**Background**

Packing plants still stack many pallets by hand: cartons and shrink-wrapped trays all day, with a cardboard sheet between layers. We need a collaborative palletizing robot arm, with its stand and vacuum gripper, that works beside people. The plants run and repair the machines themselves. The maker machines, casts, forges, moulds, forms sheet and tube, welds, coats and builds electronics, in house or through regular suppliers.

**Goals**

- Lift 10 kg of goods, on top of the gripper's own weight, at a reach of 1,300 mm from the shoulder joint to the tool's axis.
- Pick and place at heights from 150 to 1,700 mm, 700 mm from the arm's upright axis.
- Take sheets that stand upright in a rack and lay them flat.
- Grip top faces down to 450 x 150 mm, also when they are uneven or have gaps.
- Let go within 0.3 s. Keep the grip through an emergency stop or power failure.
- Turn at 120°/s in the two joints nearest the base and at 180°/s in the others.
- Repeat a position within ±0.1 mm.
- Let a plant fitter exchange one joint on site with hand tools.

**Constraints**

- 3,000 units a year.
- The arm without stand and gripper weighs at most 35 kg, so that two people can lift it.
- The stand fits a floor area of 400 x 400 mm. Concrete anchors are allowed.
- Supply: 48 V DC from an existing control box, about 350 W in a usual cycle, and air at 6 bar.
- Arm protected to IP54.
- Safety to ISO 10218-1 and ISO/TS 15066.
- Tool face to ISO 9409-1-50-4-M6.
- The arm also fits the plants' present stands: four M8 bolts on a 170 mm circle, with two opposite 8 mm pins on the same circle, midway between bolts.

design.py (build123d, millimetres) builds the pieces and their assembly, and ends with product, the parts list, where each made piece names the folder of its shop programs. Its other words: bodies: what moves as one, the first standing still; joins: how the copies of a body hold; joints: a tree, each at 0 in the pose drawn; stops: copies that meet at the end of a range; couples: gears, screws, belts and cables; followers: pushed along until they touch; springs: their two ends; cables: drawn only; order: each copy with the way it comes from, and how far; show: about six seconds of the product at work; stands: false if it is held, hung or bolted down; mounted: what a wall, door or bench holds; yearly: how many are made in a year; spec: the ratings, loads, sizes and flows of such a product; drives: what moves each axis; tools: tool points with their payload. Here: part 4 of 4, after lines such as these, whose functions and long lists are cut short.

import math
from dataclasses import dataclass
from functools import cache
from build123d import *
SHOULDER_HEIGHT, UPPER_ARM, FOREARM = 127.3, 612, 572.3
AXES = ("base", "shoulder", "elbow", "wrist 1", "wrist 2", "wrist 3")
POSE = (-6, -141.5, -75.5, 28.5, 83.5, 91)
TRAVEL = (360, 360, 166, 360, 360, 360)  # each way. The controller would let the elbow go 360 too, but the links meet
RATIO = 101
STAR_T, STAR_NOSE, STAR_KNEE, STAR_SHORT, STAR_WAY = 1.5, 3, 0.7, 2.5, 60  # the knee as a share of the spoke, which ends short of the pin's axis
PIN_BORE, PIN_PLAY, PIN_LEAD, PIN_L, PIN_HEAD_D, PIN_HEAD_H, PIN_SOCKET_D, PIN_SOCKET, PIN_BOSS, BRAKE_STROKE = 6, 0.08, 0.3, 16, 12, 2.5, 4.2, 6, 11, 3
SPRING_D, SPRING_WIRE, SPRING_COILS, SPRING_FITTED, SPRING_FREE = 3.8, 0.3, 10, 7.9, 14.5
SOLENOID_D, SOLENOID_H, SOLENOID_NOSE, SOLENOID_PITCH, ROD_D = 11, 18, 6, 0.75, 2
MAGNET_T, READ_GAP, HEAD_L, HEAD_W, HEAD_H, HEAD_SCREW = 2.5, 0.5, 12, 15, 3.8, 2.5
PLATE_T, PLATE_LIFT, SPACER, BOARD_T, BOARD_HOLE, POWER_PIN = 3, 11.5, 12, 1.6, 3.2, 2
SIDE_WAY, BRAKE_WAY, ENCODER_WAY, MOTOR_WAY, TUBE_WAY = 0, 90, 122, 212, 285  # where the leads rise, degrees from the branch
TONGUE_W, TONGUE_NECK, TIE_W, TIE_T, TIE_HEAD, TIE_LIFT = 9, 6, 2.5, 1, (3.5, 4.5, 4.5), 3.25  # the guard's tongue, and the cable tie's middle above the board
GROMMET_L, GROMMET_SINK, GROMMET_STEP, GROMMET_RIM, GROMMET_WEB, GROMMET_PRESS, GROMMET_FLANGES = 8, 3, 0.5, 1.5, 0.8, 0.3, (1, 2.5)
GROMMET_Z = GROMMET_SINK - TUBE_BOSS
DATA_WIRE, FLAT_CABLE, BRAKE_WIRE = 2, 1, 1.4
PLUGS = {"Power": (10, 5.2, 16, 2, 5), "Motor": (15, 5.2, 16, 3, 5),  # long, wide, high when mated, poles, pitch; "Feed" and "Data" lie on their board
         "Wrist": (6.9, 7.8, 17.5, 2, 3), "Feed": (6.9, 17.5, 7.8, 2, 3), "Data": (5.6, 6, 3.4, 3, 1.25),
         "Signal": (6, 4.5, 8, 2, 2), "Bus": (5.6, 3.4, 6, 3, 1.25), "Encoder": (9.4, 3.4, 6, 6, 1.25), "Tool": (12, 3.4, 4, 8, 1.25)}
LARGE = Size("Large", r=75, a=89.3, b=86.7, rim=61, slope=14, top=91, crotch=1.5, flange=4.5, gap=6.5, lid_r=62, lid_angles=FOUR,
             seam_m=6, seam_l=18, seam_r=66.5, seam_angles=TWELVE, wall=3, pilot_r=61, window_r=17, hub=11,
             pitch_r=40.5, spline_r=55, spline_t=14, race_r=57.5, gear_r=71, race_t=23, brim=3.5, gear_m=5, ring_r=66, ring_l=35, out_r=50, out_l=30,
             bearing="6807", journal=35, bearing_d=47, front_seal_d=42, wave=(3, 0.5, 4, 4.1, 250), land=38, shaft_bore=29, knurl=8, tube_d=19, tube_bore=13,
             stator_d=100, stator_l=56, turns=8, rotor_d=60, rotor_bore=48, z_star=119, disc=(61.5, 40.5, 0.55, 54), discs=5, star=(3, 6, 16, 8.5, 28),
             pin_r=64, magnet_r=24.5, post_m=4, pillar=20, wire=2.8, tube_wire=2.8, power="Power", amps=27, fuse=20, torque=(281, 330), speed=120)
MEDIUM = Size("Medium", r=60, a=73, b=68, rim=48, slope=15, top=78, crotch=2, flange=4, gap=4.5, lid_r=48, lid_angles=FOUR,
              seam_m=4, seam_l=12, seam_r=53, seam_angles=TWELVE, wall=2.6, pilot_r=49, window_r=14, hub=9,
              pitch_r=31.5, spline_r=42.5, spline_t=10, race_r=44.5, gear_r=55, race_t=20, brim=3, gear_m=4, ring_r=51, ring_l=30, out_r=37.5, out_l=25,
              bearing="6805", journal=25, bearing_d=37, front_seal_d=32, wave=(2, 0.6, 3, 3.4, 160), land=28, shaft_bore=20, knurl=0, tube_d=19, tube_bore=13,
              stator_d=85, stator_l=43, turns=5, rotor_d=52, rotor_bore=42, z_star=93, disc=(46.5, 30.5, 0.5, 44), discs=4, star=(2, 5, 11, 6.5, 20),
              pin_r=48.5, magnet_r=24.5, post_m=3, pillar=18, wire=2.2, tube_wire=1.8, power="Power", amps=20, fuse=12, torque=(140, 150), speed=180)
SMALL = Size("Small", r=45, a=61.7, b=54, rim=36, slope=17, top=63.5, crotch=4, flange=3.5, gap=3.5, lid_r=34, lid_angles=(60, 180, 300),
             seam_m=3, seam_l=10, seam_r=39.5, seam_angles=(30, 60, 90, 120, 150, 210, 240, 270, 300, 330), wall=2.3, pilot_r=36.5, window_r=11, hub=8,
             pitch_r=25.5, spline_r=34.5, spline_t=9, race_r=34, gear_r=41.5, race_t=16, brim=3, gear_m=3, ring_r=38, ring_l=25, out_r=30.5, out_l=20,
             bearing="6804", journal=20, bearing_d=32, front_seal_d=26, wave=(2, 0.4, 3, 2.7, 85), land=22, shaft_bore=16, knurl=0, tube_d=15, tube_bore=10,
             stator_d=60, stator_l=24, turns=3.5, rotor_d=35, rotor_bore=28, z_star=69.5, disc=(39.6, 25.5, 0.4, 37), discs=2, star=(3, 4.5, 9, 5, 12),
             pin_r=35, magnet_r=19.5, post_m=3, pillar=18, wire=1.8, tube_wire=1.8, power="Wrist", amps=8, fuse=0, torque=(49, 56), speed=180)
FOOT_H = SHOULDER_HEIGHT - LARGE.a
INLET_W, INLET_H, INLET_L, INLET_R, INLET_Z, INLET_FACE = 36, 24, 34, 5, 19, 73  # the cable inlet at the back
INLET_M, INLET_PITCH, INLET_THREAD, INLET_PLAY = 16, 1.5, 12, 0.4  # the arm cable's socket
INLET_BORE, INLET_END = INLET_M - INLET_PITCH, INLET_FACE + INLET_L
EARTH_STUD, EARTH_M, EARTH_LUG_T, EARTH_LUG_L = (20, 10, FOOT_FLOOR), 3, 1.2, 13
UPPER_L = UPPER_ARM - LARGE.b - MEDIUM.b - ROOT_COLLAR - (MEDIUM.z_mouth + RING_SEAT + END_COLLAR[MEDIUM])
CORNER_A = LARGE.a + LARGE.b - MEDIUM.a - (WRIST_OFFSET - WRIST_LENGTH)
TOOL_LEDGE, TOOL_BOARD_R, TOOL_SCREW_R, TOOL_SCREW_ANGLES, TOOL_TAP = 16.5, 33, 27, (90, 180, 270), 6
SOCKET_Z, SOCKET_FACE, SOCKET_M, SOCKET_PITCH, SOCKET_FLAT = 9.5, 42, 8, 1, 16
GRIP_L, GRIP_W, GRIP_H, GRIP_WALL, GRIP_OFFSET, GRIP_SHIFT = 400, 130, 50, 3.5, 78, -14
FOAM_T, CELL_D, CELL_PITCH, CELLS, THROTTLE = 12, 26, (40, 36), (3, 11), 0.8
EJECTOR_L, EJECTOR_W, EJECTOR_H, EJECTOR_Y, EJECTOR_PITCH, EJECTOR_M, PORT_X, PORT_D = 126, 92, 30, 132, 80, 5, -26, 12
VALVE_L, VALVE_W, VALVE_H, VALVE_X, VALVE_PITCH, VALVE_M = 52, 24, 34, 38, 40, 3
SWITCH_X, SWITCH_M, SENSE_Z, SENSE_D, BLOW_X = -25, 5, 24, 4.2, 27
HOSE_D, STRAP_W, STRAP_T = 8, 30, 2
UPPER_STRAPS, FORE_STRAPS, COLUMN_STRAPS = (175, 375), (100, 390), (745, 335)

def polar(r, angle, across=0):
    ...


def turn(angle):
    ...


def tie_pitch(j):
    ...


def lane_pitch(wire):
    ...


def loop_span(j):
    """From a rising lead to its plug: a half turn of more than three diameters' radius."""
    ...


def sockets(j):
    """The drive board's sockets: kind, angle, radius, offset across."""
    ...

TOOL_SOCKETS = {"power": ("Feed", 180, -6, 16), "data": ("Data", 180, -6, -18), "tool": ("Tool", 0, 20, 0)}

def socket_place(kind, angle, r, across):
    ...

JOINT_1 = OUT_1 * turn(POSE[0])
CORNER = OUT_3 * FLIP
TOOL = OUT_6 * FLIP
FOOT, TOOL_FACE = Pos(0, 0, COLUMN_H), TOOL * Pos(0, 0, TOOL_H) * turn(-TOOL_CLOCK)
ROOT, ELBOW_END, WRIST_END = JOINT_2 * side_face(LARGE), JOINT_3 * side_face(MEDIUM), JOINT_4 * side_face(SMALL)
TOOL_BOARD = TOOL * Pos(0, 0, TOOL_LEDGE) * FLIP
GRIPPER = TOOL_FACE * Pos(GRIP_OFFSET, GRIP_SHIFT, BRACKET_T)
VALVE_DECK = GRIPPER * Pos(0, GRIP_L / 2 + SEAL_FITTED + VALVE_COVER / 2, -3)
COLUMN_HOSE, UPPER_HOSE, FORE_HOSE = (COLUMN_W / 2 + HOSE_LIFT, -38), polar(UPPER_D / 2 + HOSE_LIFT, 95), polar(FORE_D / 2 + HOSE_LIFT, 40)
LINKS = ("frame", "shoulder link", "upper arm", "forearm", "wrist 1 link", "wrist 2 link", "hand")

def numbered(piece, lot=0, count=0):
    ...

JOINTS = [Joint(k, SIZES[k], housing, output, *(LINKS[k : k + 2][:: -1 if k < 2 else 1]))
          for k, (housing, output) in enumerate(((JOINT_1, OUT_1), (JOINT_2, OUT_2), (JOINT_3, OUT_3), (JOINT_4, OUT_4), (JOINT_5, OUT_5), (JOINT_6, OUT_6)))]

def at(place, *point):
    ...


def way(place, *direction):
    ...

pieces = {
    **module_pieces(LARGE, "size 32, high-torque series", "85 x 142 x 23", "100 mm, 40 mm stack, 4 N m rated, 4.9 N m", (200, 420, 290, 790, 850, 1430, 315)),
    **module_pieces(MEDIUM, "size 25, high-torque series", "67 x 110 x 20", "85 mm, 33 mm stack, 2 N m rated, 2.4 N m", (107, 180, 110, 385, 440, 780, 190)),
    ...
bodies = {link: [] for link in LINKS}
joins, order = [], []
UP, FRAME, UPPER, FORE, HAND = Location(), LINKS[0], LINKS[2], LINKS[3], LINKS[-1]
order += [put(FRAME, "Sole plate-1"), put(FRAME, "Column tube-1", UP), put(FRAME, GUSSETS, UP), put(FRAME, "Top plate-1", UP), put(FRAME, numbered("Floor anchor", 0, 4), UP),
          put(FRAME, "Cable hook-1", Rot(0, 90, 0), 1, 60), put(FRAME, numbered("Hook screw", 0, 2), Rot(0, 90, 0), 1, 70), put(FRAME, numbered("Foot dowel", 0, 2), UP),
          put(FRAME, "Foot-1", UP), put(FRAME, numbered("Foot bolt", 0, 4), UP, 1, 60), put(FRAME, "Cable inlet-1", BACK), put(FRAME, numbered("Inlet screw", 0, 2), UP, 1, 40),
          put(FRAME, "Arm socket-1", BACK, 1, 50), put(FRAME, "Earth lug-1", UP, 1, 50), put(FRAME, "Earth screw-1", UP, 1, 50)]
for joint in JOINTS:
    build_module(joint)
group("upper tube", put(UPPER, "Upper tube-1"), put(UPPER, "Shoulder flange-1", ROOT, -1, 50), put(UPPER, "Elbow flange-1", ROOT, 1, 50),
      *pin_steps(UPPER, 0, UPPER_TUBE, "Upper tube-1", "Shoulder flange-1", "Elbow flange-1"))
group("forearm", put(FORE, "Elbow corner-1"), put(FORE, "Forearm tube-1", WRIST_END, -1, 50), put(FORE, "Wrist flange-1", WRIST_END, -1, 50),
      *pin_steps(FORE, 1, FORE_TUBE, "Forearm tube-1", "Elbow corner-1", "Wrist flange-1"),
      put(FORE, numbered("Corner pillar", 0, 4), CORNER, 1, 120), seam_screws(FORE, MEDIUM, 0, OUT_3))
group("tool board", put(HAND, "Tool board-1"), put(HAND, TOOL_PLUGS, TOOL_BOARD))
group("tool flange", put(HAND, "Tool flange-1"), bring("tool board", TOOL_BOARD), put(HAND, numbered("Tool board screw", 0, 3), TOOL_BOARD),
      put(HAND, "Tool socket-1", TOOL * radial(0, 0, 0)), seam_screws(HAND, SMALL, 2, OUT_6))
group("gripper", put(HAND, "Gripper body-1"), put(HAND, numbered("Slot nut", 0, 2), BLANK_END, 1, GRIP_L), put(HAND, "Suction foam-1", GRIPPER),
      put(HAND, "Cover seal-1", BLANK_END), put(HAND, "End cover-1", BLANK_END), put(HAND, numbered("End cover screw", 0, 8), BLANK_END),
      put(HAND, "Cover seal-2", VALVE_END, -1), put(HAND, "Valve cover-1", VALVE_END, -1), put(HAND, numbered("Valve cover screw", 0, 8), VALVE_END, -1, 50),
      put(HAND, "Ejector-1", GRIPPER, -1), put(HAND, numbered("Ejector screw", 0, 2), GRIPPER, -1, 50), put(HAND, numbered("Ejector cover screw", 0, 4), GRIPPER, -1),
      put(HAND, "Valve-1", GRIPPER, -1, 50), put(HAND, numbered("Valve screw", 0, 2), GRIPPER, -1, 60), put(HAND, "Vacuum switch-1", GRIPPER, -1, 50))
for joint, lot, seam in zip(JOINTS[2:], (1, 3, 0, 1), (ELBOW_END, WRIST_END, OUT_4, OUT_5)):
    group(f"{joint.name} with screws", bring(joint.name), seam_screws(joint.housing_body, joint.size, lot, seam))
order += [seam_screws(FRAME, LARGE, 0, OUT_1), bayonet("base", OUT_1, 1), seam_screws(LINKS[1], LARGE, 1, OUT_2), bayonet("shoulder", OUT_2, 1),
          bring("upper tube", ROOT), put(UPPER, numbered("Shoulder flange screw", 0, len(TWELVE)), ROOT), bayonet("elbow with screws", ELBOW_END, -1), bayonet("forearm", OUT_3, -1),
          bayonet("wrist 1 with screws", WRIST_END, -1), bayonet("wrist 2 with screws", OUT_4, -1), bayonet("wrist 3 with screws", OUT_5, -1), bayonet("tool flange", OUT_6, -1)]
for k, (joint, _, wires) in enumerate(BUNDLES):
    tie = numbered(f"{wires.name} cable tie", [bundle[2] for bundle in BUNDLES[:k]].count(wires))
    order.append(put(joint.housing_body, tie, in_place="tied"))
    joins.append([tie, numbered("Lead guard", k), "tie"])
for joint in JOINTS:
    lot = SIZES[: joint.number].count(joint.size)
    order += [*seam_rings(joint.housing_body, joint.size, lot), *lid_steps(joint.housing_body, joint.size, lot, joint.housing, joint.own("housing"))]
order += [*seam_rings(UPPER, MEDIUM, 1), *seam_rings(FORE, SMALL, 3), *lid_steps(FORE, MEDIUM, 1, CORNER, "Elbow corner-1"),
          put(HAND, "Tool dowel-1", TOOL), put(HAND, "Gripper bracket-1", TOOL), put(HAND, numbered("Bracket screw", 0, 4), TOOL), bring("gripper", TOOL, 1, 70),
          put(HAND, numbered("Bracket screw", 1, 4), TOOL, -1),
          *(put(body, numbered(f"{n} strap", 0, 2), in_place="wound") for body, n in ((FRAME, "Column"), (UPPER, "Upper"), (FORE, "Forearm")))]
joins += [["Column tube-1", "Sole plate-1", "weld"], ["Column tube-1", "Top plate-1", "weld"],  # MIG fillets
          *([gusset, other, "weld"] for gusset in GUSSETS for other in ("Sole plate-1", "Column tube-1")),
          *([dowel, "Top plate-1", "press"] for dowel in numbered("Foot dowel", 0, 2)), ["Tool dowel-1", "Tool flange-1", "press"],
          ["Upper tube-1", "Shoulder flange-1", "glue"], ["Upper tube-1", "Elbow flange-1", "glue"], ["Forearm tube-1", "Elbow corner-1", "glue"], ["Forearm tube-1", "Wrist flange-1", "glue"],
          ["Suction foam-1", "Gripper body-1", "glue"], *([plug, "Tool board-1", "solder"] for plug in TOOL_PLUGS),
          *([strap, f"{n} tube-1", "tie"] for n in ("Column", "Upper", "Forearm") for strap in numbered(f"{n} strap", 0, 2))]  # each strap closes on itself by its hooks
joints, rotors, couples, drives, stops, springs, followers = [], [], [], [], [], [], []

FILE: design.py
for joint, angle, travel in zip(JOINTS, POSE, TRAVEL):
    size, name, number = joint.size, joint.name, joint.number
    axis, brake = way(joint.housing, 0, 0, 1 if number < 3 else -1), joint.housing * Pos(*polar(size.pin_r, BRAKE_WAY), size.z_spring + SPRING_FITTED)
    joints.append({"name": name, "type": "hinge", "on": LINKS[number], "moves": LINKS[number + 1], "at": at(joint.housing, 0, 0, size.z_race + size.race_t / 2), "axis": axis,
                   "range": [-travel - angle, travel - angle]})
    rotors += [{"name": f"{name} rotor", "type": "hinge", "on": joint.housing_body, "moves": f"{name} rotor", "at": at(joint.housing, 0, 0, size.z_rear), "axis": axis},
               {"name": f"{name} brake slip", "type": "hinge", "on": f"{name} rotor", "moves": f"{name} brake star", "at": at(joint.housing, 0, 0, size.z_star + STAR_T / 2), "axis": axis,
                "holds_by": [joint.own("clutch plate", 2)[0], joint.own("brake star")]},
               {"name": f"{name} brake", "type": "slide", "on": joint.housing_body, "moves": f"{name} plunger", "at": at(brake), "axis": way(brake), "range": [0, BRAKE_STROKE]},
               {"name": f"{name} brake pin", "type": "slide", "on": joint.housing_body, "moves": f"{name} brake pin", "at": at(brake), "axis": way(brake), "range": [0, BRAKE_STROKE]}]
    followers.append({"joint": f"{name} brake pin", "between": [joint.shared("Brake pin"), joint.shared("Plunger")], "toward": 1})
    couples.append({"follows": f"{name} rotor", "drive": name, "ratio": -RATIO if number < 2 else RATIO, "between": [joint.own("wave generator"), joint.own("flexspline" if number < 2 else "rigid ring")], "unit": True})
    drives.append({"joint": name, "by": [joint.own("stator"), joint.own("rotor")], "rated": size.torque[0], "peak": size.torque[1], "speed": size.speed, "brake": True})
    stops += [{"joint": f"{name} brake", "at": end, "between": [joint.shared("Plunger"), joint.shared("Solenoid")]} for end in (0, BRAKE_STROKE)]
    springs.append({"copy": joint.shared("Brake spring"), "from": [joint.housing_body, at(brake, 0, 0, -SPRING_FITTED)], "to": [f"{name} brake pin", at(brake)]})


# ---------------------------------------------------------------- leads
def via(body, place, *stations):
    return [[body, at(place, *point), way(place, *direction)] for point, direction in stations]


def backward(stations):
    return [[body, point, [-v for v in direction]] for body, point, direction in stations[::-1]]


def cable(d, colour, stations):
    return {"d": d, "finish": f"{colour} rubber", "through": stations}


RISE, FALL, OUTWARD, INWARD = (0, 0, 1), (0, 0, -1), (1, 0, 0), (-1, 0, 0)


def arch(start, end, z, d):
    """Stations from a rising lead over into a falling one, with bends of over three diameters' radius."""
    start, end = Vector(*start, z), Vector(*end, z)
    heading, span, bend = (end - start).normalized(), (end - start).length, 3.1 * d
    crown = [bend, span - bend] if span > 2 * bend + 1 else [span / 2]
    return [(start, RISE), *((start + heading * along + Vector(0, 0, crown[0]), heading) for along in crown), (end, FALL)]


def pole_of(j, socket, pole):
    """The way that a socket lies, the place of one pole on that way, and the height of its plug."""
    kind, angle, r, middle = sockets(j)[socket]
    return angle, (r, middle + pole * PLUGS[kind][4]), j.z_board + BOARD_T + PLUGS[kind][2]


def riser(n, socket, pole, d, start, across, bend):
    """From its start to the barrel's wall, up through the notches of plate and board, and over into its plug."""
    j, (angle, plug, top), (r, y, z) = n.size, pole_of(n.size, socket, pole), start
    heading, tied = OUTWARD if r < j.way_r else INWARD, j.notch_r + max(d, DATA_WIRE) / 2
    return via(n.housing_body, n.housing * turn(angle), (start, heading), ((j.way_r - heading[0] * bend, y, z), heading), ((j.way_r, y, z + bend), RISE),
               ((tied, across, j.z_tie - TIE_W / 2), RISE), *arch((tied, across), plug, top, d))


def side_run(n, lane, kind, pole, wires):
    """In at the side face's window, and up through the guard to its tie."""
    j, d = n.size, wires.wire if kind == "power" else DATA_WIRE
    return riser(n, f"side {kind}", pole, d, (j.b, lane * lane_pitch(wires.wire), j.a), lane * tie_pitch(wires), loop_span(j) / 2)


def tube_run(n, lane, kind, pole):
    """From its plug through the board's grommet and down the cable tube, in whose length it twists, into the grommet that turns with the output."""
    j, (angle, plug, top) = n.size, pole_of(n.size, f"tube {kind}", pole)
    d, across = j.tube_wire if kind == "power" else DATA_WIRE, lane * lane_pitch(j.tube_wire)
    twist = ((n.housing * turn(angle)).inverse() * n.output).orientation.Z
    helix = [((*polar(0, twist * share, across), j.z_board * (1 - share)), FALL) for share in (1 / 3, 2 / 3)]
    return (via(n.housing_body, n.housing * turn(angle), *arch(plug, (0, across), top, d), ((0, across, j.z_board - GROMMET_FLANGES[0]), FALL), *helix)
            + via(n.output_body, n.output, ((0, across, GROMMET_Z + GROMMET_L), FALL)))


def bus(lane, kind, pole, colour):
    """One conductor of the harness: foot, six drive boards, tool board. Loops in foot and tool flange let it be connected before their seams close."""
    base, shoulder, elbow, wrist_1, wrist_2, wrist_3 = JOINTS
    side, tube = (lambda n, wires: side_run(n, lane, kind, pole, wires)), (lambda n: tube_run(n, lane, kind, pole))
    thick, thin, bend = lane * lane_pitch(LARGE.wire), lane * lane_pitch(SMALL.wire), FOOT_H + GROMMET_Z - INLET_Z
    foot = via(FRAME, FOOT * Pos(0, 0, INLET_Z), ((0, thick, bend), FALL), ((-bend, thick, 0), INWARD), ((thick - 2 * bend, bend, 0), (0, 1, 0)),
               ((-bend, 2 * bend - thick, 0), OUTWARD), ((thick, 3 * bend, 0), (0, 1, 0)), ((thick, INLET_END - INLET_THREAD, 0), (0, 1, 0)))
    plug, angle, r, middle = TOOL_SOCKETS[kind]
    _, wide, high, _, pitch = PLUGS[plug]
    y, drop, back = middle + pole * pitch, 3.1 * DATA_WIRE, TOOL_BOARD_R / 2
    level = TOOL_LEDGE - BOARD_T + GROMMET_Z - drop
    tool = via(HAND, TOOL_BOARD * socket_place(plug, angle, 0, 0), ((0, -thin, level + drop), FALL), ((drop, -thin, level), OUTWARD), ((back, -thin, level), OUTWARD),
               ((back + abs(y + thin) / 2, (y - thin) / 2, level), (0, y, 0)), ((back, y, level), INWARD), ((r + wide / 2, y, high / 2), INWARD))
    forearm = via(FORE, CORNER, ((0, -thin, 20), RISE), ((35, -thin, CORNER_A), OUTWARD), ((FOREARM / 2, 0, CORNER_A + thin), OUTWARD))
    runs = [(LARGE, tube(base) + foot), (LARGE, tube(shoulder) + side(base, LARGE)),
            (MEDIUM, backward(side(shoulder, MEDIUM)) + via(UPPER, ROOT, ((thick, 0, UPPER_L / 2), RISE)) + side(elbow, MEDIUM)),
            (SMALL, tube(elbow) + forearm + side(wrist_1, SMALL)), (SMALL, tube(wrist_1) + side(wrist_2, SMALL)), (SMALL, tube(wrist_2) + side(wrist_3, SMALL)),
            (SMALL, tube(wrist_3) + tool)]
    return [cable(j.wire if kind == "power" else DATA_WIRE, colour, run) for j, run in runs]


def module_leads(n):
    j = n.size
    plug, angle, r, across = sockets(j)["brake"]
    top, start = j.z_board + BOARD_T + PLUGS[plug][2], j.pin_r - 1
    return [*(cable(j.wire, colour, riser(n, "motor", pole, j.wire, (j.stator_d / 2 - 3, pole * tie_pitch(j), j.z_sleeve + j.turns / 2), pole * tie_pitch(j), loop_span(j) / 2))
              for pole, colour in ((-1, "red"), (0, "white"), (1, "black"))),
            *(cable(FLAT_CABLE, "grey", riser(n, socket, 0, FLAT_CABLE, (j.magnet_r + 6.5, sockets(j)[socket][3], z), sockets(j)[socket][3], 4))
              for socket, z in (("motor encoder", j.z_plate - HEAD_H / 2), ("output encoder", j.z_plate + PLATE_T + HEAD_H / 2))),
            cable(BRAKE_WIRE, "blue", via(n.housing_body, n.housing * turn(angle), ((start, across, j.z_plate + PLATE_T + SOLENOID_H), RISE), ((start, across, top), RISE),
                                          (((start + r) / 2, across, top + (start - r) / 2), INWARD), ((r, across, top), FALL)))]


air_hose = [*via(FRAME, UP, ((300, COLUMN_HOSE[1], HOSE_D / 2), INWARD), ((170, COLUMN_HOSE[1], 30), (-2, 0, 1)), ((*COLUMN_HOSE, 220), RISE), ((*COLUMN_HOSE, COLUMN_STRAPS[0] + STRAP_W / 2), RISE)),
            *via(LINKS[1], JOINT_1, ((130, -30, -95), (3, 0, 1)), ((315, 20, 0), (1, 0, 3))),
            *via(UPPER, ROOT, ((-75, 88, -15), (1, 0, 1)), ((*UPPER_HOSE, UPPER_STRAPS[0] - 2 * STRAP_W), RISE), ((*UPPER_HOSE, UPPER_STRAPS[1] + STRAP_W), RISE), ((30, 150, 620), (1, 0.3, 0.4))),
            *via(FORE, WRIST_END, ((*polar(105, 62), 515), (*polar(-0.8, 80), -1)), ((*FORE_HOSE, FORE_STRAPS[1] + STRAP_W / 2), FALL), ((*FORE_HOSE, FORE_STRAPS[0] - STRAP_W / 2), FALL)),
            *via(HAND, GRIPPER, ((-50, -110, -110), (3, 1, 0)), ((122, 30, -70), (0, 1, 0))), *via(HAND, VALVE_DECK, ((VALVE_X, -13, -VALVE_H - 10), (0, 1, 0)))]
TOOL_OUTLET = via(HAND, TOOL, ((SOCKET_FACE + 10, 0, SOCKET_Z), OUTWARD))

product = {
    "name": "Six-axis collaborative palletizing arm, 10 kg, on a column with a vacuum gripper",
    "yearly": 3000,
    "pieces": pieces,
    "bodies": bodies,
    "joins": joins,
    "joints": joints + rotors,
    "couples": couples,
    "drives": drives,
    "stops": stops,
    "followers": followers,
    "springs": springs,
    "tools": [{"on": "Tool flange-1", "at": at(TOOL_FACE), "payload_kg": 10}],

    # Rails. 48 V, 7 A usual and 25 A peak, from the control box through the arm socket; red and black extra-fine-stranded FEP wires of 2.5, 1.5 and 0.75 mm2 lead it from board to board.
    #   The box plans all moves within 1000 W (21 A): a bridge takes the motor's power from the rail, not its phase current. Its resistor takes the braking energy.
    #   Fuses of 20, 12 and 1 A stand before the 1.5 mm2, the 0.75 mm2 and the tool board. Each board has a 54 V suppressor, and a TVS array at each bus socket.
    # Stop. The white lead holds the RS-485 pair and the stop line, 48 V 0.7 A from the box's safety relays, which alone feeds the solenoids and enables the gate drivers.
    #   The two-channel emergency stop slows the arm under power, then opens stop line and rail: no turning motor can keep a brake open.
    #   On each board a second processor checks the first, and can stop the bridge and drop the solenoid by itself.
    # Earth. A green lead joins the socket's earth pole to the foot; bare seam faces, the preloaded output bearings and the tubes' cross pins carry it on to the tool flange.
    #   Each drive board makes 12 V 1 A (gate drivers), 5 V 0.08 A (encoders) and 3.3 V 0.06 A (processors); the tool board makes 24 V 0.6 A.
    # Motors: three phase wires from the board's half bridges, 27, 20 and 8 A peak; at full speed their back voltage is under 40 V. A thermistor lies at the bridges.
    # Brakes: a blue pair from the stop line and two low-side switches in series; 0.5 A to pull in, one joint at a time, then pulsed down to 0.13 A.
    # Encoders: a grey flat cable from each read head to the processor's timer and serial inputs.
    # Gripper: suction and blow-off valve (0.1 A each) hang on the tool board's outputs 0 and 1 and the vacuum switch on input 0, all through the M8 socket. Air, 6 bar, comes by the outer hose.
    #   To let go both are powered: the ejector stops, and 300 l/min fill the 1.95 l of chamber and cells from -0.6 bar in 0.23 s.
    #   Without current suction is open and blow-off shut. No stop cuts the air, so the load stays gripped when the 48 V fail.
    # Each pair or triple is drawn as one lead, and the M8 plug as part of its socket. The hose's loops serve the cell's moves, not two turns of every axis
    "cables": [
        *bus(-1, "power", -0.5, "red"), *bus(0, "power", 0.5, "black"), *bus(1, "data", 0, "white"),
        cable(LARGE.wire, "green", via(FRAME, FOOT, *(((1, y, INLET_Z - 4), (0, -1, 0)) for y in (INLET_END - INLET_THREAD, LARGE.pilot_r)))
              + via(FRAME, FOOT * Pos(EARTH_STUD), ((0, EARTH_LUG_L, 2), (0, -1, 0)))),
        *(lead for n in JOINTS for lead in module_leads(n)),
        cable(FLAT_CABLE, "grey", via(HAND, TOOL, ((SOCKET_FACE - 7, 0, SOCKET_Z), INWARD)) + via(HAND, TOOL_BOARD * socket_place(*TOOL_SOCKETS["tool"]), ((PLUGS["Tool"][1] / 2, 0, 2), INWARD))),
        cable(HOSE_D, "black", air_hose),
        cable(6, "grey", via(HAND, VALVE_DECK, ((VALVE_X - VALVE_L / 2, 3, -14), INWARD)) + via(HAND, GRIPPER, ((-9, EJECTOR_Y + EJECTOR_L / 2, -17), (0, -1, 0)))),
        cable(3, "black", TOOL_OUTLET + via(HAND, VALVE_DECK, ((-58, -60, -30), (0, 2, -1)), ((SWITCH_X - 8, -9, -44), (1, 1, 0)), ((SWITCH_X, 0, -32), RISE))),
        cable(3, "black", TOOL_OUTLET + via(HAND, VALVE_DECK, ((-54, -70, -28), (0, 1, 0)), ((-15, -18, -33), (2, 1, 0)), ((VALVE_X - VALVE_L / 2, -6, -28), OUTWARD))),
        cable(3, "black", TOOL_OUTLET + via(HAND, VALVE_DECK, ((-54, -70, -31.5), (0, 1, 0)), ((-15, -18, -36.5), (2, 1, 0)), ((VALVE_X - VALVE_L / 2, -6, -31.5), OUTWARD))),
    ],
    "order": order,
    "show": [
        {"move": {"shoulder": 18, "elbow": -14, "wrist 1": -4}, "seconds": 1},
        {"move": {"base": -85, "shoulder": 8, "elbow": -22, "wrist 1": -64, "wrist 2": 7.5, "wrist 3": 90}, "seconds": 1.5},
        {"move": {"shoulder": -25, "elbow": -10, "wrist 1": -43}, "seconds": 1},
        {"move": {"base": -40, "shoulder": 18, "elbow": -14, "wrist 1": -40, "wrist 2": -45, "wrist 3": -280}, "seconds": 2.2},
        {"move": dict.fromkeys(AXES, 0), "seconds": 1.8},
    ],
    "stands": False,
    "mounted": ["Sole plate-1", *numbered("Floor anchor", 0, 4)],
    "spec": {"grams": 28900 + 35500 + 4000,
             "volts": 48, "watts": 350, "ip": 54, "mates": [["Tool flange-1", "PCD 50"], ["Foot-1", "PCD 170"]],
             "loads": [{"on": "Gripper body-1", "newtons": 100, "way": [0, 0, -1], "at": at(GRIPPER, 0, 0, GRIP_H)}],
             "flows": [{"of": "air", "bar": 0.6, "in": at(GRIPPER, 0, 0, GRIP_H + FOAM_T - 2), "out": at(GRIPPER, PORT_X, EJECTOR_Y, -2), "bore": THROTTLE},  # below the atmosphere
                       {"of": "air", "bar": 1.1, "in": at(VALVE_DECK, BLOW_X, 0, -2), "out": at(GRIPPER, 0, 0, GRIP_H + FOAM_T - 2), "bore": THROTTLE}]},  # blow-off, if it is left on
}
